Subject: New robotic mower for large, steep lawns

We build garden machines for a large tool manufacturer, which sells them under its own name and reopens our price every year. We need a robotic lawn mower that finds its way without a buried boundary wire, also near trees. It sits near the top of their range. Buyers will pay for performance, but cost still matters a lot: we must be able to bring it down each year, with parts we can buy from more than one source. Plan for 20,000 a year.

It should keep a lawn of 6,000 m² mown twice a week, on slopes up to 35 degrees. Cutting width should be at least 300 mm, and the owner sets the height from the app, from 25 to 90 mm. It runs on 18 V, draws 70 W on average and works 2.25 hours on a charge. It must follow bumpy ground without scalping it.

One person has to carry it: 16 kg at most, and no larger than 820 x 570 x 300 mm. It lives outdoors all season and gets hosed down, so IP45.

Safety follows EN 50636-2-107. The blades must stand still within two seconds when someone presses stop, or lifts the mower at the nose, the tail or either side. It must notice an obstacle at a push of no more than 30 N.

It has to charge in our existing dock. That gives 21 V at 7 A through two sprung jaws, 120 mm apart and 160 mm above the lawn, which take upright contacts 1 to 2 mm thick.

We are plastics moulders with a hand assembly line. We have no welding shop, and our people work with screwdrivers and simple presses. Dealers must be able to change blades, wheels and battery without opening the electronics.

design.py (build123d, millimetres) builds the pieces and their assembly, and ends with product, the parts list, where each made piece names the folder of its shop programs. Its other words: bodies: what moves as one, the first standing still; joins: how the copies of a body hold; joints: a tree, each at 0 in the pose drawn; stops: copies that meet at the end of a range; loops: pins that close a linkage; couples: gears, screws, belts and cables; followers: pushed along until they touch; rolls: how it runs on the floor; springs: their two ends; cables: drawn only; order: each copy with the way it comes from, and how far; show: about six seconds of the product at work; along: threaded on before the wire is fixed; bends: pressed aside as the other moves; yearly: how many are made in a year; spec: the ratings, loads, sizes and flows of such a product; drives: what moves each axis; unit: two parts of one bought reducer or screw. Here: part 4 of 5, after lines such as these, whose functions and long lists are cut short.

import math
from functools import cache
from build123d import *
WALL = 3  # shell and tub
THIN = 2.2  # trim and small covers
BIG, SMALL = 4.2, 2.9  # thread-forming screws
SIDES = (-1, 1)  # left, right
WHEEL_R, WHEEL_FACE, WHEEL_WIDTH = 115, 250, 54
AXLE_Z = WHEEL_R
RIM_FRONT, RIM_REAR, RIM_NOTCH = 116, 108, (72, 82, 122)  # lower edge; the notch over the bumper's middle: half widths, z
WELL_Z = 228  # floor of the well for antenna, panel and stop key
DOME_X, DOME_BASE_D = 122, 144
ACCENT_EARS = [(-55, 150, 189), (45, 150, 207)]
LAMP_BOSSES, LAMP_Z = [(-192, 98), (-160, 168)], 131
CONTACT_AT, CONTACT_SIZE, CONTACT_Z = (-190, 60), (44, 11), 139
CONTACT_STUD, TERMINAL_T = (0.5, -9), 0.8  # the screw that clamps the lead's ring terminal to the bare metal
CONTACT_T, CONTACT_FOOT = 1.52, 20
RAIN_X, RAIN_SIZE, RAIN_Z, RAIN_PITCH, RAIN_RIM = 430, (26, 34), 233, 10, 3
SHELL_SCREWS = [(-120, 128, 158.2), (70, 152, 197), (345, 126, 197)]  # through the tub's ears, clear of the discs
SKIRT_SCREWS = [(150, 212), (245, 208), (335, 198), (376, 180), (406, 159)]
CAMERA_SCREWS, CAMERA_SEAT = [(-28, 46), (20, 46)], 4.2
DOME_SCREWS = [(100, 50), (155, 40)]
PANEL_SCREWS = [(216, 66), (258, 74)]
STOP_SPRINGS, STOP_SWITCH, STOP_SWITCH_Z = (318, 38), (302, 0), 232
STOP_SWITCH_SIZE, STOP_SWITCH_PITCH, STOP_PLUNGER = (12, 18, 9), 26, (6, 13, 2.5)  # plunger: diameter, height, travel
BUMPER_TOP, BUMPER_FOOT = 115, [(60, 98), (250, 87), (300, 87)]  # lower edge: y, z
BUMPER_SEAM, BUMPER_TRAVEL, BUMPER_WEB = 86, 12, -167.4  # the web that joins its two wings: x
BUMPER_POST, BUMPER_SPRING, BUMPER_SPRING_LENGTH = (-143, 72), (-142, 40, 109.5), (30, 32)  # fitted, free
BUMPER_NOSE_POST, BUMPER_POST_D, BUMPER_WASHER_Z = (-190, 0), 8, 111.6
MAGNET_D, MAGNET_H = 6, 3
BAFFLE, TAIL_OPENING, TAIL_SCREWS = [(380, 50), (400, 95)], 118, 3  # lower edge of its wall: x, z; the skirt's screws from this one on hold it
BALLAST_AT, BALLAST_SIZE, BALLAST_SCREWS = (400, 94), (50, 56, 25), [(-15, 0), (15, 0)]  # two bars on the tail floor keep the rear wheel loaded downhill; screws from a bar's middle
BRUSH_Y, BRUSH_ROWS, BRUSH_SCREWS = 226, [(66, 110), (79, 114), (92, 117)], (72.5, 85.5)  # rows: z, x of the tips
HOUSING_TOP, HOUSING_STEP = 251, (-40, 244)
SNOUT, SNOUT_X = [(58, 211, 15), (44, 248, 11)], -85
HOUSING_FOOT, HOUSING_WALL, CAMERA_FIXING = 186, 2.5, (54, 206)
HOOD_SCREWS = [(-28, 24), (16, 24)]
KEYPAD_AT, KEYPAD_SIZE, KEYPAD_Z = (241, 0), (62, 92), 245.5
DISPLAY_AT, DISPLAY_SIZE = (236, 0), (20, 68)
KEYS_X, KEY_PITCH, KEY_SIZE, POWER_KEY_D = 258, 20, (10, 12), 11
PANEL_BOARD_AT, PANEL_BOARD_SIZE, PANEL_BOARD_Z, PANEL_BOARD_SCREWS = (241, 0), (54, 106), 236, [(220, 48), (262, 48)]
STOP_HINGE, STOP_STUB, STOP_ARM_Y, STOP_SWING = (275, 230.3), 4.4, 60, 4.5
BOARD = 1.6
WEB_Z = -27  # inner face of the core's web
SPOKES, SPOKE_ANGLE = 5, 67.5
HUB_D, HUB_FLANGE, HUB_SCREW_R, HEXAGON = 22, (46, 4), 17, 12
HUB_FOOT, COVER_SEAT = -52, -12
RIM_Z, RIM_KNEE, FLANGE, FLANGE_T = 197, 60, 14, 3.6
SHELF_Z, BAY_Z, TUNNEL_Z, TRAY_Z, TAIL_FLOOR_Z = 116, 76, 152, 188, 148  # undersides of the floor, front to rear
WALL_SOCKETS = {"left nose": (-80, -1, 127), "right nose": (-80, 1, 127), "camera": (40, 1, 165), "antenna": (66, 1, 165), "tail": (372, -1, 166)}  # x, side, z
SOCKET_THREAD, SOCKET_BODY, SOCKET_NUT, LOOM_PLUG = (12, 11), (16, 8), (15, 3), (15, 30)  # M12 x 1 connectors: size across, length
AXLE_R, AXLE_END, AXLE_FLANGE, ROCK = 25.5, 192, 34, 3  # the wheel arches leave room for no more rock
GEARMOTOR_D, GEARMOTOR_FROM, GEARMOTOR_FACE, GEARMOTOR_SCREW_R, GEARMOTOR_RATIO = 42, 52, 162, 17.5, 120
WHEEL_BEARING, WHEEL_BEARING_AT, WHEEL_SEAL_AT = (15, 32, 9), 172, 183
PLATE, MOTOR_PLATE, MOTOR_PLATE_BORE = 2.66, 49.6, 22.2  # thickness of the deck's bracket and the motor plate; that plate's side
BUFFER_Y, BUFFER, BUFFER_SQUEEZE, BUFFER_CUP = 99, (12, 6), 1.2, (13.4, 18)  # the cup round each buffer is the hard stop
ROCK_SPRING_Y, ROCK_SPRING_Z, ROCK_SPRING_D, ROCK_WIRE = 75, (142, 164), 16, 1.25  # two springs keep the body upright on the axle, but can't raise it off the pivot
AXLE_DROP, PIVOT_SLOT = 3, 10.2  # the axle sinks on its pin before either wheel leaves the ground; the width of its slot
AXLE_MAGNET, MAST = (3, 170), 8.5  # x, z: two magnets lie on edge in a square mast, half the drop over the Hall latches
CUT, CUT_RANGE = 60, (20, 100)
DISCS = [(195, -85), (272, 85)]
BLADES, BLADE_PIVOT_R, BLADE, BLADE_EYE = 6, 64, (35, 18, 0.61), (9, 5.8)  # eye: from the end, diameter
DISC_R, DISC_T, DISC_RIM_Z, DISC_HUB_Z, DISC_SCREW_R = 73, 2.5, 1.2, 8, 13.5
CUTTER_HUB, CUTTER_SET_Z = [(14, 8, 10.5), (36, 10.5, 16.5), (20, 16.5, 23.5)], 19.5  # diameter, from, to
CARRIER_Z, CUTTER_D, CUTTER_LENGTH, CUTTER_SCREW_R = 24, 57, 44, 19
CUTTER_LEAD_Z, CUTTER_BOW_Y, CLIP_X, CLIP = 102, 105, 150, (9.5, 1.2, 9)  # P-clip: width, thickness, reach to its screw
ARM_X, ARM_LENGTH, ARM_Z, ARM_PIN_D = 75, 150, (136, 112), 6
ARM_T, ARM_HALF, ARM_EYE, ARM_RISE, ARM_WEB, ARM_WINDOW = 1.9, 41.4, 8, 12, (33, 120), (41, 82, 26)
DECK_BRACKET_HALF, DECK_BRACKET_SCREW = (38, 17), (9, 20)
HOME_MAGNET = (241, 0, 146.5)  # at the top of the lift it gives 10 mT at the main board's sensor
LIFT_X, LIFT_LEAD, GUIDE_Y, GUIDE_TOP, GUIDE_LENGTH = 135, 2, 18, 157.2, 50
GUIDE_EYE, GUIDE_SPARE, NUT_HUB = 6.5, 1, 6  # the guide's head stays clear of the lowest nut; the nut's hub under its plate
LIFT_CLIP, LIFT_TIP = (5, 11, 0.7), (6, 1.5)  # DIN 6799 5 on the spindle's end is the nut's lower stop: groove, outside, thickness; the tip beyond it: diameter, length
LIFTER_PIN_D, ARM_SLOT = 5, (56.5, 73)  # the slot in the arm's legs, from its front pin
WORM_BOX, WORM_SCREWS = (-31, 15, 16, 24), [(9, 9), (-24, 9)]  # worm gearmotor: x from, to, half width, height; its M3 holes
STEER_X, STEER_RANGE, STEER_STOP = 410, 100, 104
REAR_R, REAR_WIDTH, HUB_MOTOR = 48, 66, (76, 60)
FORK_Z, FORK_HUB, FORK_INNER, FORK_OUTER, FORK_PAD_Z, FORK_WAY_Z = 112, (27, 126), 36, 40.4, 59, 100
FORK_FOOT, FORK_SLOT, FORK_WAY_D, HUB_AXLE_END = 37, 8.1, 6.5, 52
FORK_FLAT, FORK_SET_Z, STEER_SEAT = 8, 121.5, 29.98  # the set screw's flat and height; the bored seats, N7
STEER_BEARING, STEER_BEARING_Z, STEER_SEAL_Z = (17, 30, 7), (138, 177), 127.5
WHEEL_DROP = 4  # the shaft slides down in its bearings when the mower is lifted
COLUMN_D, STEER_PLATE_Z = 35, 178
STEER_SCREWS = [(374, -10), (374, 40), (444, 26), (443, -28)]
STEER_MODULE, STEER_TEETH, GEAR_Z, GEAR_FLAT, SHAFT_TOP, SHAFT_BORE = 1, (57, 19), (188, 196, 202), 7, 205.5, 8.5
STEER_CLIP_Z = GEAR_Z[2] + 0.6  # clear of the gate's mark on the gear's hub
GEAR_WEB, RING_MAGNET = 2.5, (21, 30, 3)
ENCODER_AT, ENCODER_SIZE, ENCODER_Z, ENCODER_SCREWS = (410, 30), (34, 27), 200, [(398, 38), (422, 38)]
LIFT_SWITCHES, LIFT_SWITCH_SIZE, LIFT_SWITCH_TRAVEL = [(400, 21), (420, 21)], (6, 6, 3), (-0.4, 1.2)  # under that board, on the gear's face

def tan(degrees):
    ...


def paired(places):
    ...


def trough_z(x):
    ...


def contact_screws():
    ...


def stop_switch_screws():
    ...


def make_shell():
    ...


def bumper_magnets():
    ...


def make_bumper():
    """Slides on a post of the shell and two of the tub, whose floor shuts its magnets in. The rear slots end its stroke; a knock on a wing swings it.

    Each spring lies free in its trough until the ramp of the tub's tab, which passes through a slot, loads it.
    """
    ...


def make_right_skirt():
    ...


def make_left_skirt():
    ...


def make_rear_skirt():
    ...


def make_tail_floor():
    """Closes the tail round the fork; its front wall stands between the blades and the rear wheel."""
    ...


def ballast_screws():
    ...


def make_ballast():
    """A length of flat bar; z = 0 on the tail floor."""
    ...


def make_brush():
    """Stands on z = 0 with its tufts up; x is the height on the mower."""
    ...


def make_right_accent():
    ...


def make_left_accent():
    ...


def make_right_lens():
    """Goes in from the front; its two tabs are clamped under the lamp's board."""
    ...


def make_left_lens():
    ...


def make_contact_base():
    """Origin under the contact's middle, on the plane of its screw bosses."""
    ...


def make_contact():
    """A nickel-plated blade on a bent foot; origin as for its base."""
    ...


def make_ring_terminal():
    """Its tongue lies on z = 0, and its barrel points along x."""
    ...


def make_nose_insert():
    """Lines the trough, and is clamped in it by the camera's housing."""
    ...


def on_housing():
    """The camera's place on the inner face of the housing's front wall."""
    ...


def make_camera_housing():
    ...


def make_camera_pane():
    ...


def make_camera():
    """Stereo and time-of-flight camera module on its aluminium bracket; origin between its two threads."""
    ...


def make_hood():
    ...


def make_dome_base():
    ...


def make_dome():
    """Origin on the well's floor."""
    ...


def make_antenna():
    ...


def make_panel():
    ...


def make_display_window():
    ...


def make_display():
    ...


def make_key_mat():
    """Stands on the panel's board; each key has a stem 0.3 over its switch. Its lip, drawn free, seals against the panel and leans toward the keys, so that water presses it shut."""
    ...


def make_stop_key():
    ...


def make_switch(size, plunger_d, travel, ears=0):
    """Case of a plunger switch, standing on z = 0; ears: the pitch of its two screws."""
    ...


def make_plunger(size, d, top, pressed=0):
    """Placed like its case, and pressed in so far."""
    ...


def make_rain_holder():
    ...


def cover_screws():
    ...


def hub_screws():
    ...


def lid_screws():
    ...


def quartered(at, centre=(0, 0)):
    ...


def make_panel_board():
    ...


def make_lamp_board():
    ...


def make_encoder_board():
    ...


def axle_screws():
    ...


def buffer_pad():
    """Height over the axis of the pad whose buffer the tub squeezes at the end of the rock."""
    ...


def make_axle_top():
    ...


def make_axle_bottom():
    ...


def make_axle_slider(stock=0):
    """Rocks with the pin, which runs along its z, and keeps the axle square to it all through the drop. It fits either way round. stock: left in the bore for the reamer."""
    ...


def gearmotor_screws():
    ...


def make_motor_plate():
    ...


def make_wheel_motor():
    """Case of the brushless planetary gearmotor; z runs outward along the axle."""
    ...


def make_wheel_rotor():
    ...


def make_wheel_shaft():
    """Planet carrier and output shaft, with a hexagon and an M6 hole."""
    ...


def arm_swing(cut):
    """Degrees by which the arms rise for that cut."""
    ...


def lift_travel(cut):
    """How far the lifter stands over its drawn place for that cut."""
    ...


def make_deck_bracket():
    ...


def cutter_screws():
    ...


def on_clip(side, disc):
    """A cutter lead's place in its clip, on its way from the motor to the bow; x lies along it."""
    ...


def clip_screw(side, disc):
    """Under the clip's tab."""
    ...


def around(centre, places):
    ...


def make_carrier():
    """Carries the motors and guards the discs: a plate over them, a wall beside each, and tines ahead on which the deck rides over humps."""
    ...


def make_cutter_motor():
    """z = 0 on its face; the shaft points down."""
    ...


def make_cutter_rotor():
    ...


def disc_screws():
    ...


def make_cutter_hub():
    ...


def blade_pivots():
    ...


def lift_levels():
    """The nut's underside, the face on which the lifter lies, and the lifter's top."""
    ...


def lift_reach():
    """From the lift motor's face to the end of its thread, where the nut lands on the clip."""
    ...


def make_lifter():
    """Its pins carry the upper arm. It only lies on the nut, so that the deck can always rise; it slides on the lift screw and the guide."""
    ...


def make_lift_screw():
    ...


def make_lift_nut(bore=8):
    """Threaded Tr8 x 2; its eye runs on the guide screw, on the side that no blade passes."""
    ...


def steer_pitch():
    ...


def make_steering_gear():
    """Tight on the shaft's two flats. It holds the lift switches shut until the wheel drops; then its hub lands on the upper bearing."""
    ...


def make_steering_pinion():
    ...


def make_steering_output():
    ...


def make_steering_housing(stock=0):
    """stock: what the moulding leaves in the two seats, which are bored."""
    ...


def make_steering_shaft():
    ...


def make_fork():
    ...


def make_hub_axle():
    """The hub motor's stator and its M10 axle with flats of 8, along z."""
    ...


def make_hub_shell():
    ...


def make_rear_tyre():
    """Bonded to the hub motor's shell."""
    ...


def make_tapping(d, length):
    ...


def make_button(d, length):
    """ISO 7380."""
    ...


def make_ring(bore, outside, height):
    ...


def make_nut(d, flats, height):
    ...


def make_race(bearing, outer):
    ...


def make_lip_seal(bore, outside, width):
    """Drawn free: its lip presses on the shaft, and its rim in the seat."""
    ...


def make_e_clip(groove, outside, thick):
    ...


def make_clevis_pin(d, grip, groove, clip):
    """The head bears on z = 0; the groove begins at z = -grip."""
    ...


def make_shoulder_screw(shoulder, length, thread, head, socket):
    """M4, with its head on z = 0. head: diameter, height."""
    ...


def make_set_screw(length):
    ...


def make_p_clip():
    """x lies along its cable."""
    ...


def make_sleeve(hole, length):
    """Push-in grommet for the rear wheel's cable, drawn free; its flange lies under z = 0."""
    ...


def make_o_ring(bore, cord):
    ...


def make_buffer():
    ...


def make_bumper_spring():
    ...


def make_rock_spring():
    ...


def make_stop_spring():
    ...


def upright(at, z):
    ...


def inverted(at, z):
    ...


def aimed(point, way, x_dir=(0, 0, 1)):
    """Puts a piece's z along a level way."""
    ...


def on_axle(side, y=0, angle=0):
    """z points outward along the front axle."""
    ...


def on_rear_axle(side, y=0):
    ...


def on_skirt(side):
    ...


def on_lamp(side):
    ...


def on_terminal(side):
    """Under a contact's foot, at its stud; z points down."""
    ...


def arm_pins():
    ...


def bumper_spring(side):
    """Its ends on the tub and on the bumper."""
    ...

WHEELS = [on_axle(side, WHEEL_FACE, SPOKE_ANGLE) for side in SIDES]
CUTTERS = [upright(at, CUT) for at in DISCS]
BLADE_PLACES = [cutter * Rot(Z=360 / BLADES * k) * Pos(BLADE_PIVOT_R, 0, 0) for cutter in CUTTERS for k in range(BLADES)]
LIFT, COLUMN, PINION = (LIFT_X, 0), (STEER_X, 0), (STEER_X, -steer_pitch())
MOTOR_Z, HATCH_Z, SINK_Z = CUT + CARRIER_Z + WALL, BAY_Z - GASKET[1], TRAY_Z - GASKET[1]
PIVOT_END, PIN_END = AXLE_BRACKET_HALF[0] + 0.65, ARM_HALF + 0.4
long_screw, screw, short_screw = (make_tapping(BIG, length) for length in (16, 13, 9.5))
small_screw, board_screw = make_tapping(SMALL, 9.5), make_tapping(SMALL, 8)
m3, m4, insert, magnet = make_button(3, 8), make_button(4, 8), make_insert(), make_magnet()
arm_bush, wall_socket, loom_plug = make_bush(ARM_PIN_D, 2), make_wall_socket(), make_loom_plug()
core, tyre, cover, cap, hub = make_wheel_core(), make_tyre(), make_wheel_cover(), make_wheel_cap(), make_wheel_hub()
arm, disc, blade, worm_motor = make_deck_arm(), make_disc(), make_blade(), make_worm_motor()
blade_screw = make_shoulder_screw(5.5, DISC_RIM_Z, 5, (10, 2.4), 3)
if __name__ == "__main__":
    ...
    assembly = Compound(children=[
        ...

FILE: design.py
        aimed((-PIVOT_END, 0, AXLE_Z), (-1, 0, 0)) * make_e_clip(8, 16, 1),  # Pivot clip-1
        aimed((0, 0, AXLE_Z), (1, 0, 0), (0, 1, 0)) * make_axle_slider(),  # Axle slider-1
        *[aimed((AXLE_MAGNET[0] - k * MAGNET_H, 0, AXLE_MAGNET[1]), (1, 0, 0)) * magnet for k in (0, 1)],  # Axle magnet
        *[inverted((0, side * BUFFER_Y), AXLE_Z + buffer_pad()) * make_buffer() for side in SIDES],  # Buffer
        *[upright(at, ROCK_SPRING_Z[0]) * make_rock_spring() for at in paired([(0, ROCK_SPRING_Y)])],  # Rock spring
        Pos(0, 0, AXLE_Z) * make_axle_top(),  # Axle top-1
        inverted((0, 0), AXLE_Z) * make_axle_bottom(),  # Axle bottom-1
        *[inverted(at, AXLE_Z - WALL) * screw for at in axle_screws()],  # Axle screw
        *[on_axle(side) * make_wheel_motor() for side in SIDES],  # Wheel motor
        *[on_axle(side) * make_wheel_rotor() for side in SIDES],  # Wheel rotor
        *[on_axle(side, 0, SPOKE_ANGLE) * make_wheel_shaft() for side in SIDES],  # Wheel shaft
        *[on_axle(side, GEARMOTOR_FACE) * make_motor_plate() for side in SIDES],  # Motor plate
        *[on_axle(side, GEARMOTOR_FACE) * upright(at, PLATE) * m4 for side in SIDES for at in gearmotor_screws()],  # Wheel motor screw
        *[on_axle(side, WHEEL_BEARING_AT) * make_race(WHEEL_BEARING, True) for side in SIDES],  # Wheel bearing outer
        *[on_axle(side, WHEEL_BEARING_AT) * make_race(WHEEL_BEARING, False) for side in SIDES],  # Wheel bearing inner
        *[on_axle(side, WHEEL_SEAL_AT) * make_lip_seal(*WHEEL_BEARING[:2], 6) for side in SIDES],  # Wheel seal
        *[wheel * hub for wheel in WHEELS],  # Wheel hub
        *[wheel * core for wheel in WHEELS],  # Wheel core
        *[wheel * tyre for wheel in WHEELS],  # Tyre
        *[wheel * cover for wheel in WHEELS],  # Wheel cover
        *[wheel * cap for wheel in WHEELS],  # Wheel cap
        *[wheel * inverted(at, WEB_Z - HUB_FLANGE[1]) * screw for wheel in WHEELS for at in hub_screws()],  # Hub screw
        *[wheel * inverted(at, COVER_SEAT - 2.5) * small_screw for wheel in WHEELS for at in cover_screws()],  # Cover screw
        *[wheel * Pos(0, 0, WEB_Z + WALL + 0.2) * make_ring(6.4, 18, 1.6) for wheel in WHEELS],  # Wheel washer
        *[wheel * Pos(0, 0, WEB_Z + WALL + 1.8) * make_button(6, 16) for wheel in WHEELS],  # Wheel screw

        Pos(ARM_X, 0, TUNNEL_Z) * make_deck_bracket(),  # Deck bracket-1
        *[inverted(at, TUNNEL_Z - PLATE) * screw for at in quartered(DECK_BRACKET_SCREW, (ARM_X, 0))],  # Deck bracket screw
        upright((ARM_X, 0), ARM_Z[0] + ARM_RISE + ARM_T) * arm,  # Deck arm-1
        inverted((ARM_X, 0), ARM_Z[1] - ARM_RISE - ARM_T) * arm,  # Deck arm-2
        *[aimed((x, side * (ARM_HALF - ARM_T), z), (0, side, 0)) * arm_bush for x, z in arm_pins() for side in SIDES],  # Arm bush
        *[aimed((x, PIN_END, z), (0, 1, 0)) * make_clevis_pin(ARM_PIN_D, 2 * PIN_END, 5, 0.7) for x, z in arm_pins()],  # Arm pin
        *[aimed((x, -PIN_END, z), (0, -1, 0), (1, 0, 0)) * make_e_clip(5, 11, 0.7) for x, z in arm_pins()],  # Arm clip
        Location() * make_carrier(),  # Carrier-1
        upright(HOME_MAGNET, HOME_MAGNET[2] - MAGNET_H) * magnet,  # Magnet-1
        *[upright(at, MOTOR_Z) * make_cutter_motor() for at in DISCS],  # Cutter motor
        *[upright(at, MOTOR_Z) * make_cutter_rotor() for at in DISCS],  # Cutter rotor
        *[cutter * inverted(at, CARRIER_Z) * make_button(4, 10) for cutter in CUTTERS for at in cutter_screws()],  # Cutter motor screw
        *[on_clip(side, at) * make_p_clip() for side, at in zip(SIDES, DISCS)],  # Lead clip
        *[Pos(clip_screw(side, at)) * Pos(Z=2 * CLIP[1]) * screw for side, at in zip(SIDES, DISCS)],  # Clip screw
        *[cutter * make_cutter_hub() for cutter in CUTTERS],  # Cutter hub
        *[cutter * aimed((9.5, 0, CUTTER_SET_Z), (1, 0, 0)) * make_set_screw(6) for cutter in CUTTERS],  # Set screw
        *[cutter * disc for cutter in CUTTERS],  # Disc
        *[cutter * inverted(at, DISC_HUB_Z) * m4 for cutter in CUTTERS for at in disc_screws()],  # Disc screw
        *[place * inverted((0, 0), DISC_RIM_Z) * insert for place in BLADE_PLACES],  # Blade insert
        *[place * blade for place in BLADE_PLACES],  # Blade
        *[place * Rot(X=180) * blade_screw for place in BLADE_PLACES],  # Blade screw

        inverted(LIFT, TRAY_Z + WALL) * worm_motor,  # Lift motor-1
        inverted(LIFT, TRAY_Z + WALL) * make_lift_screw(),  # Lift screw-1
        *[inverted(at, TRAY_Z) * make_ring(3.1, 6.4, 1) for at in around(LIFT, paired(WORM_SCREWS))],  # Sealing washer
        *[inverted(at, TRAY_Z - 1) * m3 for at in around(LIFT, paired(WORM_SCREWS))],  # Lift motor screw
        inverted(LIFT, TRAY_Z) * make_lip_seal(8, 14, 4),  # Lift seal-1
        upright(LIFT, 0) * make_lifter(),  # Lifter-1
        upright(LIFT, 0) * make_lift_nut(),  # Lift nut-1
        inverted(LIFT, TRAY_Z + WALL - lift_reach()) * make_e_clip(*LIFT_CLIP),  # Lift clip-1
        inverted((LIFT_X, GUIDE_Y), GUIDE_TOP) * insert,  # Guide insert-1
        inverted((LIFT_X, GUIDE_Y), GUIDE_TOP - GUIDE_LENGTH) * make_shoulder_screw(5.97, GUIDE_LENGTH, 6, (10, 4.5), 3),  # Guide screw-1

        upright(COLUMN, 0) * make_steering_housing(),  # Steering housing-1
        *[upright(at, STEER_PLATE_Z + WALL) * screw for at in STEER_SCREWS],  # Steering housing screw
        upright(COLUMN, TAIL_FLOOR_Z + WALL + 1) * make_o_ring(COLUMN_D, 2),  # Column seal-1
        *[upright(COLUMN, z) * make_race(STEER_BEARING, True) for z in STEER_BEARING_Z],  # Steering bearing outer
        *[upright(COLUMN, z) * make_race(STEER_BEARING, False) for z in STEER_BEARING_Z],  # Steering bearing inner
        upright(COLUMN, STEER_SEAL_Z) * make_lip_seal(20, STEER_BEARING[1], 5),  # Steering seal-1
        upright(PINION, STEER_PLATE_Z) * worm_motor,  # Steering motor-1
        upright(PINION, STEER_PLATE_Z) * make_steering_output(),  # Steering motor shaft-1
        *[upright(at, STEER_PLATE_Z + WALL) * m3 for at in around(PINION, paired(WORM_SCREWS))],  # Steering motor screw
        upright(PINION, 0) * make_steering_pinion(),  # Steering pinion-1
        upright(COLUMN, 0) * make_steering_gear(),  # Steering gear-1
        upright(COLUMN, 0) * make_steering_shaft(),  # Steering shaft-1
        upright(COLUMN, GEAR_Z[2] - RING_MAGNET[2]) * make_ring(*RING_MAGNET),  # Ring magnet-1
        upright(COLUMN, STEER_CLIP_Z) * make_e_clip(12, 23, 1.3),  # Steering clip-1
        upright(ENCODER_AT, ENCODER_Z) * make_encoder_board(),  # Encoder board-1
        *[upright(at, ENCODER_Z + BOARD) * board_screw for at in ENCODER_SCREWS],  # Encoder screw
        *[inverted(at, ENCODER_Z) * make_switch(LIFT_SWITCH_SIZE, 1.6, LIFT_SWITCH_TRAVEL[1] - LIFT_SWITCH_TRAVEL[0]) for at in LIFT_SWITCHES],  # Lift switch
        *[inverted(at, ENCODER_Z) * make_plunger(LIFT_SWITCH_SIZE, 1.6, ENCODER_Z - GEAR_Z[1], LIFT_SWITCH_TRAVEL[1]) for at in LIFT_SWITCHES],  # Lift plunger
        upright(COLUMN, 0) * make_fork(),  # Fork-1
        aimed((STEER_X + FORK_FLAT + 5, 0, FORK_SET_Z), (1, 0, 0)) * make_set_screw(5),  # Fork screw-1
        aimed((STEER_X, (FORK_WAY_Z - FORK_FOOT) * tan(1.1) - FORK_OUTER - 0.7, FORK_WAY_Z), (0, 1, 0)) * make_sleeve(FORK_WAY_D, 6),  # Fork grommet-1
        upright(COLUMN, FORK_Z) * make_sleeve(SHAFT_BORE, 10),  # Shaft grommet-1
        on_rear_axle(1) * make_hub_axle(),  # Hub motor axle-1
        on_rear_axle(1) * make_hub_shell(),  # Hub motor shell-1
        on_rear_axle(1) * make_rear_tyre(),  # Rear tyre-1
        *[on_rear_axle(side, FORK_OUTER) * make_ring(10.5, 20, 2) for side in SIDES],  # Axle washer
        *[on_rear_axle(side, FORK_OUTER + 2) * make_nut(10, 16, 8.4) for side in SIDES],  # Axle nut

        Location() * make_bumper(),  # Bumper-1
        *[upright(at, BUMPER_TOP - MAGNET_H) * magnet for at in bumper_magnets()],  # Bumper magnet
        *[aimed(bumper_spring(side)[0], (-1, 0, 0)) * make_bumper_spring() for side in SIDES],  # Bumper spring
        *[inverted(at, BUMPER_WASHER_Z) * make_ring(4.3, 15, 1.25) for at in paired([BUMPER_POST])],  # Bumper washer
        inverted(BUMPER_NOSE_POST, BUMPER_WASHER_Z) * make_ring(4.3, 20, 1.25),  # Nose washer-1
        *[inverted(at, BUMPER_WASHER_Z - 1.25) * long_screw for at in paired([BUMPER_POST])],  # Bumper screw
        inverted(BUMPER_NOSE_POST, BUMPER_WASHER_Z - 1.25) * make_tapping(BIG, 25),  # Nose screw-1

        Location() * make_shell(),  # Shell-1
        *[inverted(at, at[2] - (5.5 if at[0] < RIM_KNEE else FLANGE_T)) * long_screw for at in paired(SHELL_SCREWS)],  # Shell screw
        Location() * make_left_skirt(),  # Left skirt-1
        Location() * make_right_skirt(),  # Right skirt-1
        Location() * make_rear_skirt(),  # Rear skirt-1
        *[inverted(at, RIM_REAR - WALL) * screw for at in paired(SKIRT_SCREWS[:TAIL_SCREWS])],  # Skirt screw
        Location() * make_tail_floor(),  # Tail floor-1
        *[inverted(at, RIM_REAR - 2 * WALL) * long_screw for at in paired(SKIRT_SCREWS[TAIL_SCREWS:])],  # Tail screw
        *[upright(at, RIM_REAR - WALL) * make_ballast() for at in paired([BALLAST_AT])],  # Ballast
        *[inverted(at, RIM_REAR - 2 * WALL) * make_button(4, 10) for at in ballast_screws()],  # Ballast screw
        *[on_skirt(side) * make_brush() for side in SIDES],  # Brush
        *[on_skirt(side) * inverted((z - BRUSH_ROWS[1][0], 0), -WALL) * small_screw for side in SIDES for z in BRUSH_SCREWS],  # Brush screw
        Location() * make_left_accent(),  # Left accent-1
        Location() * make_right_accent(),  # Right accent-1
        *[inverted(at, at[2] - 3) * small_screw for at in paired(ACCENT_EARS)],  # Accent screw
        Location() * make_left_lens(),  # Left lens-1
        Location() * make_right_lens(),  # Right lens-1
        *[on_lamp(side) * make_lamp_board() for side in SIDES],  # Lamp board
        *[inverted(at, LAMP_Z - BOARD - THIN) * small_screw for at in paired(LAMP_BOSSES)],  # Lamp screw
        *[upright(at, CONTACT_Z) * make_contact_base() for at in paired([CONTACT_AT])],  # Contact base
        *[upright(at, CONTACT_Z) * make_contact() for at in paired([CONTACT_AT])],  # Charging contact
        *[inverted(at, CONTACT_Z - THIN - CONTACT_T) * make_tapping(SMALL, 13) for at in contact_screws()],  # Contact screw
        *[on_terminal(side) * inverted((0, 0), -CONTACT_T) * m3 for side in SIDES],  # Terminal screw
        *[on_terminal(side) * make_ring_terminal() for side in SIDES],  # Ring terminal
        *[on_terminal(side) * Pos(Z=TERMINAL_T) * make_ring(3.2, 7, 0.5) for side in SIDES],  # Terminal washer
        *[on_terminal(side) * Pos(Z=TERMINAL_T + 0.5) * make_nut(3, 5.5, 2.4) for side in SIDES],  # Terminal nut
        Location() * make_nose_insert(),  # Nose insert-1
        Location() * make_camera_housing(),  # Camera housing-1
        on_housing() * make_camera(),  # Camera-1
        aimed((SNOUT_X, 0, SNOUT[0][1]), (-1, 0, 0), (0, -1, 0)) * make_camera_pane(),  # Camera pane-1

        *[on_housing() * aimed((-HOUSING_WALL, side * CAMERA_FIXING[0], 0), (-1, 0, 0)) * m3 for side in SIDES],  # Camera screw
        Location() * make_hood(),  # Hood-1
        *[inverted(at, HOUSING_STEP[1] - 2.5) * small_screw for at in paired(HOOD_SCREWS)],  # Hood screw
        *[inverted(at, trough_z(at[0]) - CAMERA_SEAT) * long_screw for at in paired(CAMERA_SCREWS)],  # Camera housing screw
        Pos(DOME_X, 0, WELL_Z) * make_dome_base(),  # Dome base-1
        Pos(DOME_X, 0, WELL_Z + THIN) * make_antenna(),  # Antenna-1
        Pos(DOME_X, 0, WELL_Z) * make_dome(),  # Dome-1
        *[inverted(at, WELL_Z - WALL) * long_screw for at in paired(DOME_SCREWS)],  # Dome screw
        Location() * make_panel(),  # Panel-1
        upright(DISPLAY_AT, KEYPAD_Z - 1) * make_display_window(),  # Display window-1
        upright(PANEL_BOARD_AT, PANEL_BOARD_Z) * make_panel_board(),  # Panel board-1
        upright(DISPLAY_AT, PANEL_BOARD_Z + BOARD) * make_display(),  # Display-1
        Pos(KEYS_X, 0, PANEL_BOARD_Z + BOARD) * make_key_mat(),  # Key mat-1
        *[inverted(at, PANEL_BOARD_Z) * board_screw for at in paired(PANEL_BOARD_SCREWS)],  # Panel board screw
        *[inverted(at, WELL_Z - WALL) * small_screw for at in paired(PANEL_SCREWS)],  # Panel screw
        Location() * make_stop_key(),  # Stop key-1
        upright(STOP_SWITCH, STOP_SWITCH_Z) * make_switch(STOP_SWITCH_SIZE, STOP_PLUNGER[0], STOP_PLUNGER[2], STOP_SWITCH_PITCH),  # Stop switch-1
        upright(STOP_SWITCH, STOP_SWITCH_Z) * make_plunger(STOP_SWITCH_SIZE, *STOP_PLUNGER[:2]),  # Stop plunger-1
        *[upright(at, STOP_SWITCH_Z + 2) * board_screw for at in stop_switch_screws()],  # Stop switch screw
        *[upright(at, WELL_Z) * make_stop_spring() for at in paired([STOP_SPRINGS])],  # Stop spring
        Pos(RAIN_X, 0, RAIN_Z) * make_rain_holder(),  # Rain holder-1
        *[Pos(RAIN_X, side * RAIN_PITCH / 2, RAIN_Z + 3.5) * make_button(3, 10) for side in SIDES],  # Rain electrode
        *[inverted((RAIN_X, side * RAIN_PITCH / 2), RAIN_Z - WALL) * make_nut(3, 5.5, 2.4) for side in SIDES],  # Rain nut
    ])


# ---------------------------------------------------------------- the product

def copies(name, *numbers):
    """All copies up to a count, or those of a range."""
    return [f"{name}-{k}" for k in (range(1, numbers[0] + 1) if len(numbers) == 1 else range(numbers[0], numbers[1] + 1))]


def share(k, **counts):
    """The copies of the k-th of two like groups."""
    return [f"{name.replace('_', ' ')}-{k * n + j + 1}" for name, n in counts.items() for j in range(n)]


def made(material, finish, *names, **more):
    return {name: {"folder": name.lower().replace(" ", "_"), "material": material, "finish": finish, **more} for name in names}


def bought(what, *names, **more):
    return {name: {"bought": what, **more} for name in names}


def tapped(d, pitch, places, z0, z1):
    return [{"male": False, "d": d, "pitch": pitch, "from": [*at, z0], "to": [*at, z1]} for at in places]


def put(names, way=None, travel=0, **more):
    names = [names] if isinstance(names, str) else names
    return {"put": names, **({"from": list(way), "travel": travel} if way else {}), **more}


def group(name, *steps):
    return {"group": name, "steps": list(steps)}


def hinge(name, on, at, axis, moves=None, **more):
    return {"name": name, "type": "hinge", "on": on, "moves": moves or name, "at": list(at), "axis": list(axis), **more}


def slide(name, on, at, axis, limits, moves=None, **more):
    return {**hinge(name, on, at, axis, moves, range=list(limits), **more), "type": "slide"}


UP, DOWN, FRONT, REAR, LEFT, RIGHT = (0, 0, 1), (0, 0, -1), (-1, 0, 0), (1, 0, 0), (0, -1, 0), (0, 1, 0)
HANDS = [(0, "left", LEFT, RIGHT), (1, "right", RIGHT, LEFT)]  # number, name, outward, inward
WALL_COPIES = list(zip([*copies("Nose socket", 2), "Camera socket-1", "Antenna socket-1", "Tail socket-1"], (side for _, side, _ in WALL_SOCKETS.values())))
BLACK, GLOSS, SILVER, ORANGE = "#28282a plastic", "#18181a plastic", "#b4b4b6 paint", "#e8702a plastic"
LIFT_RANGE = [lift_travel(cut) for cut in CUT_RANGE]
FLOAT = LIFT_RANGE[1] - LIFT_RANGE[0]  # from the lowest cut; from any other the deck rises to the same stop
WHEEL_DRIVE = f"sealed brushless planetary gear motor 42 mm, 18 V 40 W, gearbox {GEARMOTOR_RATIO}:1, with Hall sensors"
CUTTER_DRIVE = "sealed brushless motor 57 mm in a ribbed aluminium case, 18 V 60 W, 2800 rpm, with Hall sensors and two 608 bearings"
LIFT_DRIVE = "worm gear motor 18 V 4 W, 60 rpm, 0.25 Nm (0.5 peak), with pulse encoder and spindle Tr8 x 2, grooved at its end"
STEER_DRIVE = "worm gear motor 18 V 12 W, 45 rpm, 1 Nm (1.5 peak)"
HUB_DRIVE = "geared brushless hub motor 76 mm, 18 V 25 W, 90 rpm, with Hall sensors and sealed bearings"
STOP_UNIT = "sealed plunger switch IP67, two break contacts with positive opening after 0.8 of 2.5 mm, 30 V 0.1 A, with lead"
LIFT_UNIT = "detector switch 6 x 6 x 3, one make contact, 0.3 N, travel 1.6 mm, 12 V 10 mA"
CONNECTOR = {"material": "brass", "finish": "nickel", "grams": 14, "threads": [{"male": True, "d": SOCKET_THREAD[0], "pitch": 1, "from": [0, 0, SOCKET_THREAD[1]], "to": [0, 0, -WALL]}]}
WORM_THREADS = tapped(3, 0.5, paired(WORM_SCREWS), 0, -7)
RUBBER = {"material": "rubber EPDM", "finish": "black rubber"}

PIECES = {
    **made("ASA", SILVER, "Shell"), **made("ASA", "#a0a0a2 paint", "Dome"), **made("ASA", "#4a4a4c plastic", "Hood"), **made("ASA", "#e02010 plastic", "Stop key"),
    **made("ASA", GLOSS, "Nose insert", "Left accent", "Right accent", "Panel"), **made("ASA", BLACK, "Contact base", "Dome base", "Rain holder"),
    **made("ASA", "#555557 plastic", "Wheel cover"), **made("PC-ABS", GLOSS, "Camera housing"), **made("ABS", BLACK, "Lid"),
    **made("PP", BLACK, "Bumper", "Left skirt", "Right skirt", "Rear skirt", "Wheel cap"), **made("PA6", ORANGE, "Brush"),
    **made("PP-GF30", BLACK, "Tub", "Hatch", "Tail floor"), **made("PP-GF30", ORANGE, "Wheel core"),
    **made("PA6-GF30", BLACK, "Axle top", "Axle bottom", "Steering housing", "Steering gear", "Carrier", "Disc"), **made("acetal (POM)", "white plastic", "Lifter", "Axle slider"), **made("sintered steel", "steel", "Steering pinion"),
    **made("PC", "white plastic", "Left lens", "Right lens"), **made("PC", "clear", "Camera pane", "Display window"),
    **made("rubber EPDM", "black rubber", "Tyre", "Rear tyre"), **made("foam", "black rubber", "Hatch gasket", "Sink gasket"), **made("silicone", "dark grey rubber", "Lid seal", "Key mat"),
    **made("steel DC01", "zinc steel", "Deck bracket", "Deck arm", "Motor plate", "Battery strap"), **made("mild steel S235", "zinc steel", "Axle bracket"),
    **made("mild steel S235", "zinc steel", "Ballast", threads=tapped(4, 0.7, BALLAST_SCREWS, 0, 10)),
    **made("brass C260", "nickel", "Charging contact"), **made("stainless steel 420", "stainless steel", "Blade"), **made("sintered stainless steel", "stainless steel", "Wheel hub"),
    **made("stainless steel 303", "stainless steel", "Steering shaft"), **made("aluminium 6063-T6", "black anodised aluminium", "Heat sink"),
    **made("aluminium A380", "aluminium", "Fork", threads=[{"male": False, "d": 4, "pitch": 0.7, "from": [FORK_HUB[0] / 2, 0, FORK_SET_Z], "to": [STEER_BEARING[0] / 2, 0, FORK_SET_Z]}]),
    **made("aluminium 6061-T6", "aluminium", "Cutter hub", threads=[*tapped(4, 0.7, disc_screws(), *CUTTER_HUB[1][1:]),
                                                                   {"male": False, "d": 4, "pitch": 0.7, "from": [10, 0, CUTTER_SET_Z], "to": [4, 0, CUTTER_SET_Z]}]),
    **made("acetal (POM)", "white plastic", "Lift nut", threads=tapped(8, LIFT_LEAD, [(0, 0)], lift_levels()[0] - NUT_HUB, lift_levels()[1])),
    **made("stainless steel 304", "stainless steel", "Bumper spring", "Stop spring", "Rock spring"),
    **made("FR4", "green plastic", "Main board", "Panel board", "Bumper board", "Lamp board", "Encoder board"),
    **made("FR4", "green plastic", "Axle board", folder="bumper_board"),  # the same board senses the axle's drop

    **bought(WHEEL_DRIVE, "Wheel motor", material="steel", finish="steel", grams=450, threads=tapped(4, 0.7, gearmotor_screws(), GEARMOTOR_FACE, GEARMOTOR_FACE - 8)),
    **bought(WHEEL_DRIVE, "Wheel rotor", material="steel", finish="steel", grams=90),
    **bought(WHEEL_DRIVE, "Wheel shaft", material="steel", finish="steel", grams=230, threads=tapped(6, 1, [(0, 0)], WHEEL_FACE + WEB_Z + WALL - 0.3, WHEEL_FACE + WEB_Z + WALL - 18.3)),
    **bought(CUTTER_DRIVE, "Cutter motor", material="aluminium", finish="aluminium", grams=300, threads=tapped(4, 0.7, cutter_screws(), 0, 9)),
    **bought(CUTTER_DRIVE, "Cutter rotor", material="steel", finish="steel", grams=120),
    **bought(LIFT_DRIVE, "Lift motor", material="steel", finish="zinc steel", grams=140, threads=WORM_THREADS),
    **bought(LIFT_DRIVE, "Lift screw", material="stainless steel", finish="stainless steel", grams=45, threads=[{"male": True, "d": 8, "pitch": LIFT_LEAD, "from": [0, 0, 10], "to": [0, 0, lift_reach()]}]),
    **bought(STEER_DRIVE, "Steering motor", material="steel", finish="zinc steel", grams=150, threads=WORM_THREADS),
    **bought(STEER_DRIVE, "Steering motor shaft", material="steel", finish="steel", grams=15),
    **bought(HUB_DRIVE, "Hub motor axle", material="steel", finish="steel", grams=380,
             threads=[{"male": True, "d": 10, "pitch": 1.5, "from": [0, 0, k * HUB_AXLE_END], "to": [0, 0, k * FORK_INNER]} for k in SIDES]),
    **bought(HUB_DRIVE, "Hub motor shell", material="aluminium", finish="black paint", grams=270),
    **bought("lithium-ion battery 5S2P, 18 V 10 Ah, with protection board, thermistor and socket", "Battery", material="ABS", finish=BLACK, grams=900),
    **bought("self-adhesive EPDM foam pad 18 x 100 x 3", "Battery pad", material="foam", finish="black rubber"),
    **bought("vision computer 10 TOPS, 5 V 8 W, on an aluminium heat spreader, with RTK receiver, 4G, Wi-Fi and Bluetooth", "Computer", material="FR4", finish="green plastic", grams=80),
    **bought("self-adhesive thermal pad 25 x 25 x 1, 6 W/mK", "Heat pad", material="silicone", finish="grey rubber"),
    **bought(STOP_UNIT, "Stop switch", "Stop plunger", material="PA6", finish=BLACK), **bought(LIFT_UNIT, "Lift switch", "Lift plunger", material="PA6", finish=BLACK),
    **{name: {"bought": f"rear-mounted panel socket M12 x 1, IP67, with O-ring and leads, {what}", **CONNECTOR} for name, what in (
        ("Nose socket", "L-coded, 4 poles, 12 A"), ("Camera socket", "X-coded, 8 poles"), ("Antenna socket", "coaxial, 50 ohms"), ("Tail socket", "A-coded, 12 poles, 1.5 A"))},
    **bought("panel nut M12 x 1, 15 across flats", "Socket nut", material="brass", finish="nickel", threads=tapped(SOCKET_THREAD[0], 1, [(0, 0)], 0, SOCKET_NUT[1])),
    **bought("cable plug M12 x 1, IP67, coded like its socket and moulded on its leads", "Loom plug", material="PA6", finish=BLACK, grams=16,
             threads=tapped(SOCKET_THREAD[0], 1, [(0, 0)], SOCKET_NUT[1] + 0.6, SOCKET_THREAD[1] + 0.6)),
    **bought("crimp ring terminal M3 for 1.5 mm2, 19 A, on its lead", "Ring terminal", material="copper", finish="tin"), **bought("DIN137 M3", "Terminal washer", finish="stainless steel"),
    **bought("nylon P-clip for a cable of 5", "Lead clip", material="PA6", finish=BLACK),
    **bought("sealed stereo and time-of-flight camera module, 5 V 2 W", "Camera", material="aluminium", finish=GLOSS, grams=90,
             threads=[{"male": False, "d": 3, "pitch": 0.5, "from": [0, side * CAMERA_FIXING[0], 0], "to": [6, side * CAMERA_FIXING[0], 0]} for side in SIDES]),
    **bought("active multi-band GNSS patch antenna, 3.3 V, self-adhesive", "Antenna", material="ceramic", finish="beige plastic", grams=70),
    **bought("LCD module 3.3 V with backlight", "Display", material="glass", finish="#30383c plastic", grams=15),
    **{name: {"bought": f"crimp plug {what}, on its lead", "material": "PA6", "finish": BLACK if "Micro" in what else "white plastic"} for name, what in (
        ("Motor plug", "Micro-Fit 3.0, 8 poles"), ("Battery plug", "Micro-Fit 3.0, 6 poles"), ("Charge plug", "Micro-Fit 3.0, 2 poles"), ("Six-pole plug", "JST PH, 6 poles"),
        ("Seven-pole plug", "JST PH, 7 poles"), ("Two-pole plug", "JST PH, 2 poles"), ("Three-pole plug", "JST PH, 3 poles"),
        ("Sensor plug", "JST SH, 4 poles"), ("Tail plug", "JST SH, 12 poles"), ("Encoder plug", "JST SH, 8 poles"))},
    **bought("BEARING 6002", "Wheel bearing outer", "Wheel bearing inner"),
    **bought("sealed ball bearing 6903-2RS, 17 x 30 x 7", "Steering bearing outer", "Steering bearing inner", material="steel", finish="steel"),
    **bought("lip seal 15 x 32 x 6", "Wheel seal", material="rubber NBR", finish="black rubber"), **bought("lip seal 20 x 30 x 5", "Steering seal", material="rubber NBR", finish="black rubber"),
    **bought("lip seal 8 x 14 x 4", "Lift seal", material="rubber NBR", finish="black rubber"), **bought(f"ORING {COLUMN_D}x2", "Column seal"),
    **bought("split grommet IP65 for a cable of 5 in a hole of 16", "Floor grommet", **RUBBER),
    **bought("push-in grommet for a cable of 4 in a hole of 6.5", "Fork grommet", **RUBBER), **bought("sealing grommet for a cable of 4 in a bore of 8.5", "Shaft grommet", **RUBBER),
    **bought("push-in membrane vent for a hole of 8", "Vent", **RUBBER), **bought("FOOT 12x6", "Buffer"),
    **bought("flanged polymer bush 10 x 12 x 5", "Pivot bush", material="acetal (POM)", finish="beige plastic"), **bought("flanged polymer bush 6 x 8 x 3", "Arm bush", material="acetal (POM)", finish="beige plastic"),
    **bought("grooved clevis pin 10 x 71", "Pivot pin", material="stainless steel", finish="stainless steel"), **bought("grooved clevis pin 6 x 86", "Arm pin", material="stainless steel", finish="stainless steel"),
    **bought("DIN6799 8", "Pivot clip"), **bought("DIN6799 5", "Arm clip", "Lift clip"), **bought("DIN6799 12", "Steering clip"),
    **bought("MAGNET 6x3", "Magnet", "Bumper magnet", "Axle magnet"), **bought("neodymium ring magnet 21 x 30 x 3, N35, magnetised across", "Ring magnet", material="neodymium", finish="nickel", grams=8),
    **bought("INSERT M4x6", "Hatch insert", "Guide insert", "Blade insert"),
    **bought("shoulder screw for mower blades M4, shoulder 5.5 x 1.2, with locking patch", "Blade screw", material="stainless steel", finish="stainless steel",
             threads=[{"male": True, "d": 4, "pitch": 0.7, "from": [0, 0, -DISC_RIM_Z], "to": [0, 0, -DISC_RIM_Z - 5]}]),
    **bought("shoulder screw M4, shoulder 6 x 50, with locking patch", "Guide screw", material="stainless steel", finish="stainless steel",
             threads=[{"male": True, "d": 4, "pitch": 0.7, "from": [0, 0, -GUIDE_LENGTH], "to": [0, 0, -GUIDE_LENGTH - 6]}]),
    **bought("TAPPING 4.2x16", "Lid screw", "Shell screw", "Bumper screw", "Camera housing screw", "Dome screw", "Tail screw"),
    **bought("TAPPING 4.2x9.5", "Strap screw"), **bought("TAPPING 4.2x25", "Nose screw"),
    **bought("TAPPING 4.2x13", "Axle bracket screw", "Deck bracket screw", "Axle screw", "Hub screw", "Steering housing screw", "Skirt screw", "Clip screw"),
    **bought("TAPPING 2.9x9.5", "Cover screw", "Sink screw", "Brush screw", "Accent screw", "Lamp screw", "Hood screw", "Panel screw"), **bought("TAPPING 2.9x13", "Contact screw"),
    **bought("TAPPING 2.9x8", "Main board screw", "Computer screw", "Hall board screw", "Encoder screw", "Panel board screw", "Stop switch screw"),
    # the screws and nuts of the motors, discs, fork, wheels and ballast are set with medium threadlocker
    **bought("ISO7380 M3x8", "Lift motor screw", "Steering motor screw", "Camera screw", "Terminal screw"), **bought("ISO7380 M3x10", "Rain electrode", finish="stainless steel"), **bought("ISO4032 M3", "Rain nut", "Terminal nut"),
    **bought("ISO7380 M4x8", "Wheel motor screw", "Disc screw"), **bought("ISO7380 M4x10", "Cutter motor screw", "Hatch screw", "Ballast screw"), **bought("ISO7380 M6x16", "Wheel screw"),
    **bought("ISO4026 M4x6", "Set screw"), **bought("ISO4026 M4x5", "Fork screw"), **bought("bonded sealing washer 3.1 x 6.4 x 1, with NBR lip", "Sealing washer", material="stainless steel", finish="stainless steel"),
    **bought("large washer ISO 7093, 6.4 x 18 x 1.6", "Wheel washer", material="steel", finish="zinc steel"),
    **bought("mudguard washer 4.3 x 15 x 1.25", "Bumper washer", material="steel", finish="zinc steel"), **bought("mudguard washer 4.3 x 20 x 1.25", "Nose washer", material="steel", finish="zinc steel"),
    **bought("ISO7089 M10", "Axle washer"), **bought("ISO4032 M10", "Axle nut"),
}

BODIES = {
    "frame": ["Tub-1"],
    "pivot": ["Pivot pin-1", "Pivot clip-1", "Axle slider-1"],
    "axle": ["Axle top-1", "Axle bottom-1", *copies("Axle magnet", 2), *copies("Axle screw", 16), *copies("Buffer", 2),
             *(name for k in (0, 1) for name in share(k, Wheel_motor=1, Motor_plate=1, Wheel_motor_screw=4, Wheel_bearing_outer=1, Wheel_seal=1))],
    **{f"{hand} wheel": share(k, Wheel_shaft=1, Wheel_bearing_inner=1, Wheel_hub=1, Wheel_core=1, Tyre=1, Wheel_cover=1, Wheel_cap=1, Hub_screw=4, Cover_screw=SPOKES, Wheel_washer=1, Wheel_screw=1)
       for k, hand, _, _ in HANDS},
    **{f"{hand} rotor": share(k, Wheel_rotor=1) for k, hand, _, _ in HANDS},
    "lift screw": ["Lift screw-1", "Lift clip-1"],
    "lift nut": ["Lift nut-1"],
    "lifter": ["Lifter-1"],
    "upper arm": share(0, Deck_arm=1, Arm_bush=4),
    "lower arm": share(1, Deck_arm=1, Arm_bush=4),
    "deck": ["Carrier-1", "Magnet-1", "Arm pin-2", "Arm pin-4", "Arm clip-2", "Arm clip-4",
             *(name for k in (0, 1) for name in share(k, Cutter_motor=1, Cutter_motor_screw=4, Lead_clip=1, Clip_screw=1))],
    **{f"{hand} disc": share(k, Cutter_rotor=1, Cutter_hub=1, Set_screw=1, Disc=1, Disc_screw=3, Blade_insert=BLADES, Blade_screw=BLADES) for k, hand, _, _ in HANDS},
    **{f"blade {k + 1}": [f"Blade-{k + 1}"] for k in range(2 * BLADES)},
    "fork": ["Steering shaft-1", "Steering gear-1", "Ring magnet-1", "Steering clip-1", "Fork-1", "Fork screw-1", "Fork grommet-1", "Shaft grommet-1", "Hub motor axle-1",
             *copies("Axle washer", 2), *copies("Axle nut", 2)],
    "lower ring": ["Steering bearing inner-1"],
    "upper ring": ["Steering bearing inner-2"],
    **{f"lift plunger {k}": [f"Lift plunger-{k}"] for k in (1, 2)},
    "pinion": ["Steering motor shaft-1", "Steering pinion-1"],
    "rear wheel": ["Hub motor shell-1", "Rear tyre-1"],
    "bumper": ["Bumper-1", *copies("Bumper magnet", 2)],
    "stop key": ["Stop key-1"],
    "stop plunger": ["Stop plunger-1"],
}

JOINS = [
    *([name, "Tub-1", "snap"] for name in copies("Floor grommet", 4)), ["Vent-1", "Lid-1", "snap"],
    *([name, "Tub-1", "press"] for name in [*copies("Hatch insert", 4), "Guide insert-1", "Lift seal-1"]),  # the knurled inserts are melted in
    *([name, "Axle top-1", "glue"] for name in copies("Buffer", 2)),
    *([name, "Axle top-1", "glue"] for name in copies("Axle magnet", 2)),  # with epoxy, north toward the tail
    *([name, "Axle bracket-1", "press"] for name in copies("Pivot bush", 2)),
    *([name, f"Deck arm-{k + 1}", "press"] for k in (0, 1) for name in share(k, Arm_bush=4)),
    *([name, f"Disc-{k + 1}", "press"] for k in (0, 1) for name in share(k, Blade_insert=BLADES)),  # melted in
    *([f"{a}-{k}", f"{b}-{k}", "press"] for k in (1, 2) for a, b in (("Wheel bearing inner", "Wheel shaft"), ("Tyre", "Wheel core"))),
    *([f"Wheel cap-{k}", f"Wheel cover-{k}", "snap"] for k in (1, 2)),
    *([name, "Steering housing-1", "press"] for name in [*copies("Steering bearing outer", 2), "Steering seal-1"]),
    *([name, "Steering shaft-1", "press"] for name in ("Steering gear-1", "Fork-1", "Shaft grommet-1")), ["Fork grommet-1", "Fork-1", "press"],
    ["Steering pinion-1", "Steering motor shaft-1", "press"], ["Ring magnet-1", "Steering gear-1", "glue"], ["Rear tyre-1", "Hub motor shell-1", "glue"],
    *([name, "Bumper-1", "press"] for name in copies("Bumper magnet", 2)),  # one with its north up, one with its south
    ["Magnet-1", "Carrier-1", "glue"], ["Battery pad-1", "Battery strap-1", "glue"], ["Heat pad-1", "Heat sink-1", "glue"], ["Sink gasket-1", "Heat sink-1", "glue"],
    ["Antenna-1", "Dome base-1", "glue"], ["Camera pane-1", "Camera housing-1", "glue"], ["Display window-1", "Panel-1", "glue"],
    ["Display-1", "Panel board-1", "solder"], *([name, "Encoder board-1", "solder"] for name in copies("Lift switch", 2)),
]

JOINTS = [
    hinge("rock", "frame", (0, 0, AXLE_Z), REAR, "pivot", range=[-ROCK, ROCK]),
    slide("axle drop", "pivot", (0, 0, AXLE_Z), DOWN, [0, AXLE_DROP], "axle", holds_by="load", lifted=True),
    *(hinge(f"{hand} {part}", "axle", (0, out[1] * y, AXLE_Z), LEFT) for _, hand, out, _ in HANDS for part, y in (("wheel", WHEEL_BEARING_AT), ("rotor", GEARMOTOR_FROM + 30))),
    slide("lift", "frame", (LIFT_X, 0, lift_levels()[0]), UP, LIFT_RANGE, "lift nut", after={"float": 0}),
    slide("float", "lift nut", (LIFT_X, 0, ARM_Z[0]), UP, [0, FLOAT], "lifter", after={"lift": LIFT_RANGE[0]}, holds_by="load"),
    hinge("lift screw", "frame", (LIFT_X, 0, TRAY_Z + WALL), UP),
    *(hinge(name, "frame", (ARM_X, 0, z), LEFT, range=[round(arm_swing(cut), 1) for cut in CUT_RANGE]) for name, z in zip(("upper arm", "lower arm"), ARM_Z)),
    hinge("deck", "upper arm", (ARM_X + ARM_LENGTH, 0, ARM_Z[0]), RIGHT, range=[round(arm_swing(cut), 1) for cut in CUT_RANGE]),
    *(hinge(f"{hand} disc", "deck", (*DISCS[k], CUT + CARRIER_Z), UP) for k, hand, _, _ in HANDS),
    *(hinge(f"blade {k * BLADES + j + 1}", f"{hand} disc", (*at, CUT), UP, holds_by="load") for k, hand, _, _ in HANDS for j, at in enumerate(around(DISCS[k], blade_pivots()))),
    hinge("steering", "frame", (STEER_X, 0, STEER_BEARING_Z[0]), UP, "lower ring", range=[-STEER_RANGE, STEER_RANGE]),
    hinge("upper ring", "frame", (STEER_X, 0, STEER_BEARING_Z[1]), UP),
    slide("wheel drop", "lower ring", (STEER_X, 0, STEER_BEARING_Z[0]), DOWN, [0, WHEEL_DROP], "fork", holds_by="load", lifted=True),
    *(slide(f"lift plunger {k + 1}", "frame", (*at, GEAR_Z[1]), DOWN, LIFT_SWITCH_TRAVEL) for k, at in enumerate(LIFT_SWITCHES)),
    hinge("pinion", "frame", (STEER_X, -steer_pitch(), STEER_PLATE_Z), UP),
    hinge("rear wheel", "fork", (STEER_X, 0, REAR_R), LEFT),
    slide("bumper", "frame", (BUMPER_POST[0], 0, BUMPER_TOP), REAR, [0, BUMPER_TRAVEL]),
    hinge("stop key", "frame", (STOP_HINGE[0], 0, STOP_HINGE[1]), RIGHT, range=[0, STOP_SWING]),
    slide("stop plunger", "frame", (*STOP_SWITCH, STOP_SWITCH_Z + STOP_PLUNGER[1]), DOWN, [0, STOP_PLUNGER[2]]),
]

ORDER = [
    put("Tub-1"),
    put([*copies("Hatch insert", 4), "Guide insert-1"], DOWN, 20),
    *(step for k, (name, side) in enumerate(WALL_COPIES) for step in (put(name, (0, -side, 0), 16), put(f"Socket nut-{k + 1}", (0, side, 0), 14))),
    group("axle bracket", put("Axle bracket-1"), put("Pivot bush-1", REAR, 10), put("Pivot bush-2", FRONT, 10)),
    put("@axle bracket", DOWN, 90), put(copies("Axle bracket screw", 8), DOWN, 20),
    *(group(f"{hand} drive", put(share(k, Wheel_motor=1, Wheel_rotor=1, Wheel_shaft=1)), put(share(k, Motor_plate=1), out, 70), put(share(k, Wheel_motor_screw=4), out, 15),
            put(share(k, Wheel_bearing_outer=1, Wheel_bearing_inner=1), out, 60), put(share(k, Wheel_seal=1), out, 50)) for k, hand, out, _ in HANDS),
    group("axle", put("Axle top-1"), put("@left drive", DOWN, 40), put("@right drive", DOWN, 40), put("Axle slider-1", DOWN, 40), put("Axle bottom-1", DOWN, 40), put(copies("Axle screw", 16), DOWN, 20),
          *(put(name, UP, 10) for name in copies("Axle magnet", 2)), put(copies("Buffer", 2), UP, 10), put(copies("Rock spring", 2), UP, 10)),
    put("@axle", DOWN, 80), put("Pivot pin-1", REAR, 75), put("Pivot clip-1", DOWN, 20),

    group("steering column", put("Steering housing-1"), put(share(0, Steering_bearing_outer=1, Steering_bearing_inner=1), DOWN, 20), put("Steering seal-1", DOWN, 10),
          put(share(1, Steering_bearing_outer=1, Steering_bearing_inner=1), UP, 20), put(["Steering motor-1", "Steering motor shaft-1"], DOWN, 60),
          put(copies("Steering motor screw", 4), UP, 15), put("Steering pinion-1", UP, 15)),
    put("Column seal-1", UP, 20), put("@steering column", UP, 80), put(copies("Steering housing screw", 4), UP, 20),
    group("rear wheel", put(["Hub motor axle-1", "Hub motor shell-1"]), put("Rear tyre-1", RIGHT, 90)),
    group("fork", put("Fork-1"), put("Steering shaft-1", UP, 20), put("Fork screw-1", REAR, 10), put("Shaft grommet-1", DOWN, 15), put("Fork grommet-1", LEFT, 10), put("@rear wheel", DOWN, 60),
          *(put(share(k, **{name: 1}), out, 15) for k, _, out, _ in HANDS for name in ("Axle_washer", "Axle_nut"))),
    put("@fork", DOWN, 90), put("Steering gear-1", UP, 20), put("Ring magnet-1", UP, 10), put("Steering clip-1", FRONT, 25),
    group("encoder", put("Encoder board-1"), *(put(share(k, Lift_switch=1, Lift_plunger=1), DOWN, 8) for k in (0, 1))), put("@encoder", UP, 15), put(copies("Encoder screw", 2), UP, 12),

    group("sink", put("Heat sink-1"), put(["Sink gasket-1", "Heat pad-1"], UP, 10)), put("@sink", DOWN, 45), put(copies("Sink screw", 4), DOWN, 15),
    put("Computer-1", UP, 40), put(copies("Computer screw", 4), UP, 12),
    put("Lift seal-1", DOWN, 10), put(["Lift motor-1", "Lift screw-1"], UP, 95), put(copies("Sealing washer", 4), DOWN, 10), put(copies("Lift motor screw", 4), DOWN, 15),
    put("Deck bracket-1", DOWN, 60), put(copies("Deck bracket screw", 4), DOWN, 20),
    *(group(name, put(f"Deck arm-{k + 1}"), put(share(k, Arm_bush=4)[::2], RIGHT, 8), put(share(k, Arm_bush=4)[1::2], LEFT, 8), *more)
      for k, (name, *more) in enumerate((("upper arm", put("Lifter-1", path=[[ARM_X + ARM_SLOT[1] - LIFT_X - LIFTER_PIN_D / 2 - 0.2, 0, 0], [0, 0, -20]])), ("lower arm",)))),
    put("@upper arm", DOWN, 70), put("Arm pin-1", RIGHT, 90), put("Arm clip-1", FRONT, 12),
    put("Lift nut-1", DOWN, 35), put("Lift clip-1", FRONT, 12), put("Guide screw-1", DOWN, 60),
    put("@lower arm", DOWN, 40), put("Arm pin-3", RIGHT, 90), put("Arm clip-3", FRONT, 12),
    group("deck", put("Carrier-1"), put("Magnet-1", UP, 8),
          *(put(share(k, Cutter_motor=1, Cutter_rotor=1), UP, 30) for k in (0, 1)), put(copies("Cutter motor screw", 8), DOWN, 15),
          put(copies("Lead clip", 2), UP, 15), put(copies("Clip screw", 2), UP, 20), put(copies("Cutter hub", 2), DOWN, 20), put(copies("Set screw", 2), REAR, 10)),
    put("@deck", DOWN, 80), put(["Arm pin-2", "Arm pin-4"], RIGHT, 90), put(["Arm clip-2", "Arm clip-4"], FRONT, 12),
    put(copies("Floor grommet", 4), UP, 20),  # round the motors' leads, whose plugs went up through the open holes

    put("Bumper board-1", UP, 20), put(copies("Hall board screw", 2), UP, 12),
    put("Axle board-1", UP, 20), put(copies("Hall board screw", 3, 4), UP, 12),
    put("Main board-1", UP, 20), put(copies("Main board screw", 6), UP, 12),
    put([*copies("Motor plug", 4), "Battery plug-1", "Six-pole plug-1", "Seven-pole plug-1"], FRONT, 10), put(["Motor plug-5", "Three-pole plug-1", "Encoder plug-1", "Tail plug-1"], REAR, 10),
    put(["Two-pole plug-1", "Charge plug-1", "Sensor plug-1"], LEFT, 10), put(["Two-pole plug-2", "Charge plug-2", "Sensor plug-2"], RIGHT, 10),
    group("lid", put("Lid-1"), put("Vent-1", UP, 12)),
    put("Lid seal-1", UP, 70), put("@lid", UP, 70), put(copies("Lid screw", len(lid_screws())), UP, 22),
    group("bumper", put("Bumper-1"), put(copies("Bumper magnet", 2), UP, 8), put(copies("Bumper spring", 2), UP, 15)),
    put("@bumper", DOWN, 40), put(copies("Bumper washer", 2), DOWN, 10), put(copies("Bumper screw", 2), DOWN, 22),

    group("camera", put("Camera housing-1"), put("Camera-1", path=[[11, 0, 0], [0, 0, -70]]), put(copies("Camera screw", 2), FRONT, 12), put("Camera pane-1", FRONT, 10),
          put("Hood-1", UP, 35), put(copies("Hood screw", 4), DOWN, 15)),
    group("panel", put("Panel-1"), put("Display window-1", UP, 8), put("Key mat-1", DOWN, 20),
          group("panel board", put("Panel board-1"), put("Display-1", UP, 10)), put("@panel board", DOWN, 20), put(copies("Panel board screw", 4), DOWN, 12)),
    *(group(f"{hand} contact", put(share(k, Charging_contact=1)), put(share(k, Terminal_screw=1), UP, 12),
            *(put(share(k, **{name: 1}), DOWN, 10) for name in ("Ring_terminal", "Terminal_washer", "Terminal_nut"))) for k, hand, _, _ in HANDS),
    # each lead is fixed to its part first; its plug goes down through the shell before the part is screwed on
    group("shell", put("Shell-1"),
          put(copies("Lamp board", 2), DOWN, 20), put(["Left lens-1", "Right lens-1"], FRONT, 45), put(copies("Lamp screw", 4), DOWN, 15),
          put(copies("Contact base", 2), DOWN, 40), put("@left contact", DOWN, 45), put("@right contact", DOWN, 45), put(copies("Contact screw", 4), DOWN, 15),
          put(["Left accent-1", "Right accent-1"], DOWN, 60), put(copies("Accent screw", 4), DOWN, 15),
          put("Nose insert-1", UP, 50), put("@camera", UP, 70), put(copies("Camera housing screw", 4), DOWN, 22),
          put(["Stop switch-1", "Stop plunger-1"], UP, 25), put(copies("Stop switch screw", 2), UP, 12), put(copies("Stop spring", 2), UP, 25), put("Stop key-1", UP, 30),
          put("@panel", UP, 40), put(copies("Panel screw", 4), DOWN, 15),
          put("Dome base-1", UP, 40), put("Antenna-1", UP, 40), put("Dome-1", UP, 40), put(copies("Dome screw", 4), DOWN, 22),
          put("Rain holder-1", UP, 15), put(copies("Rain electrode", 2), UP, 15), put(copies("Rain nut", 2), DOWN, 10)),
    put("@shell", UP, 150), put(copies("Shell screw", 6), DOWN, 22), put("Nose washer-1", DOWN, 10), put("Nose screw-1", DOWN, 30),
    *(put(f"Loom plug-{k + 1}", (0, side, 0), 10) for k, (_, side) in enumerate(WALL_COPIES)),  # from below, beside the closed tub
    *(group(f"{hand} skirt", put(f"{hand.title()} skirt-1"), put(share(k, Brush=1), FRONT, 15), put(share(k, Brush_screw=2), REAR, 15)) for k, hand, _, _ in HANDS),
    put("@left skirt", DOWN, 30), put("@right skirt", DOWN, 30), put(copies("Skirt screw", 2 * TAIL_SCREWS), DOWN, 20),
    group("tail floor", put("Tail floor-1"), put(copies("Ballast", 2), UP, 30), put(copies("Ballast screw", 4), DOWN, 15)),
    put("Rear skirt-1", DOWN, 30), put("@tail floor", DOWN, 110), put(copies("Tail screw", 4), DOWN, 22),

    *(step for k, hand, out, back in HANDS for step in (
        group(f"{hand} wheel", put(share(k, Wheel_core=1)), put(share(k, Tyre=1), out, 60), put(share(k, Wheel_hub=1), back, 35), put(share(k, Hub_screw=4), back, 20),
              put(share(k, Wheel_cover=1), out, 30), put(share(k, Cover_screw=SPOKES), back, 25)),
        put(f"@{hand} wheel", out, 70), put(share(k, Wheel_washer=1), out, 30), put(share(k, Wheel_screw=1), out, 45), put(share(k, Wheel_cap=1), out, 10),
        group(f"{hand} disc", put(share(k, Disc=1)), put(share(k, Blade_insert=BLADES), DOWN, 10)),
        put(f"@{hand} disc", DOWN, 20), put(share(k, Disc_screw=3), DOWN, 15), put(share(k, Blade=BLADES), DOWN, 10), put(share(k, Blade_screw=BLADES), DOWN, 12))),
    group("strap", put("Battery strap-1"), put("Battery pad-1", DOWN, 75)),
    group("battery", put("Hatch-1"), put("Battery-1", UP, 30), put("@strap", UP, 80), put(copies("Strap screw", 2), UP, 15), put("Hatch gasket-1", UP, 90),
          put("Battery plug-2", LEFT, 10)),  # it is plugged with the battery half way in
    put("@battery", DOWN, 90), put(copies("Hatch screw", 4), DOWN, 15),
]

product = {
    "name": "Wire-free three-wheel-drive robotic lawn mower",
    "yearly": 20000,
    "pieces": PIECES,
    "bodies": BODIES,
    "joins": JOINS,
    "joints": JOINTS,
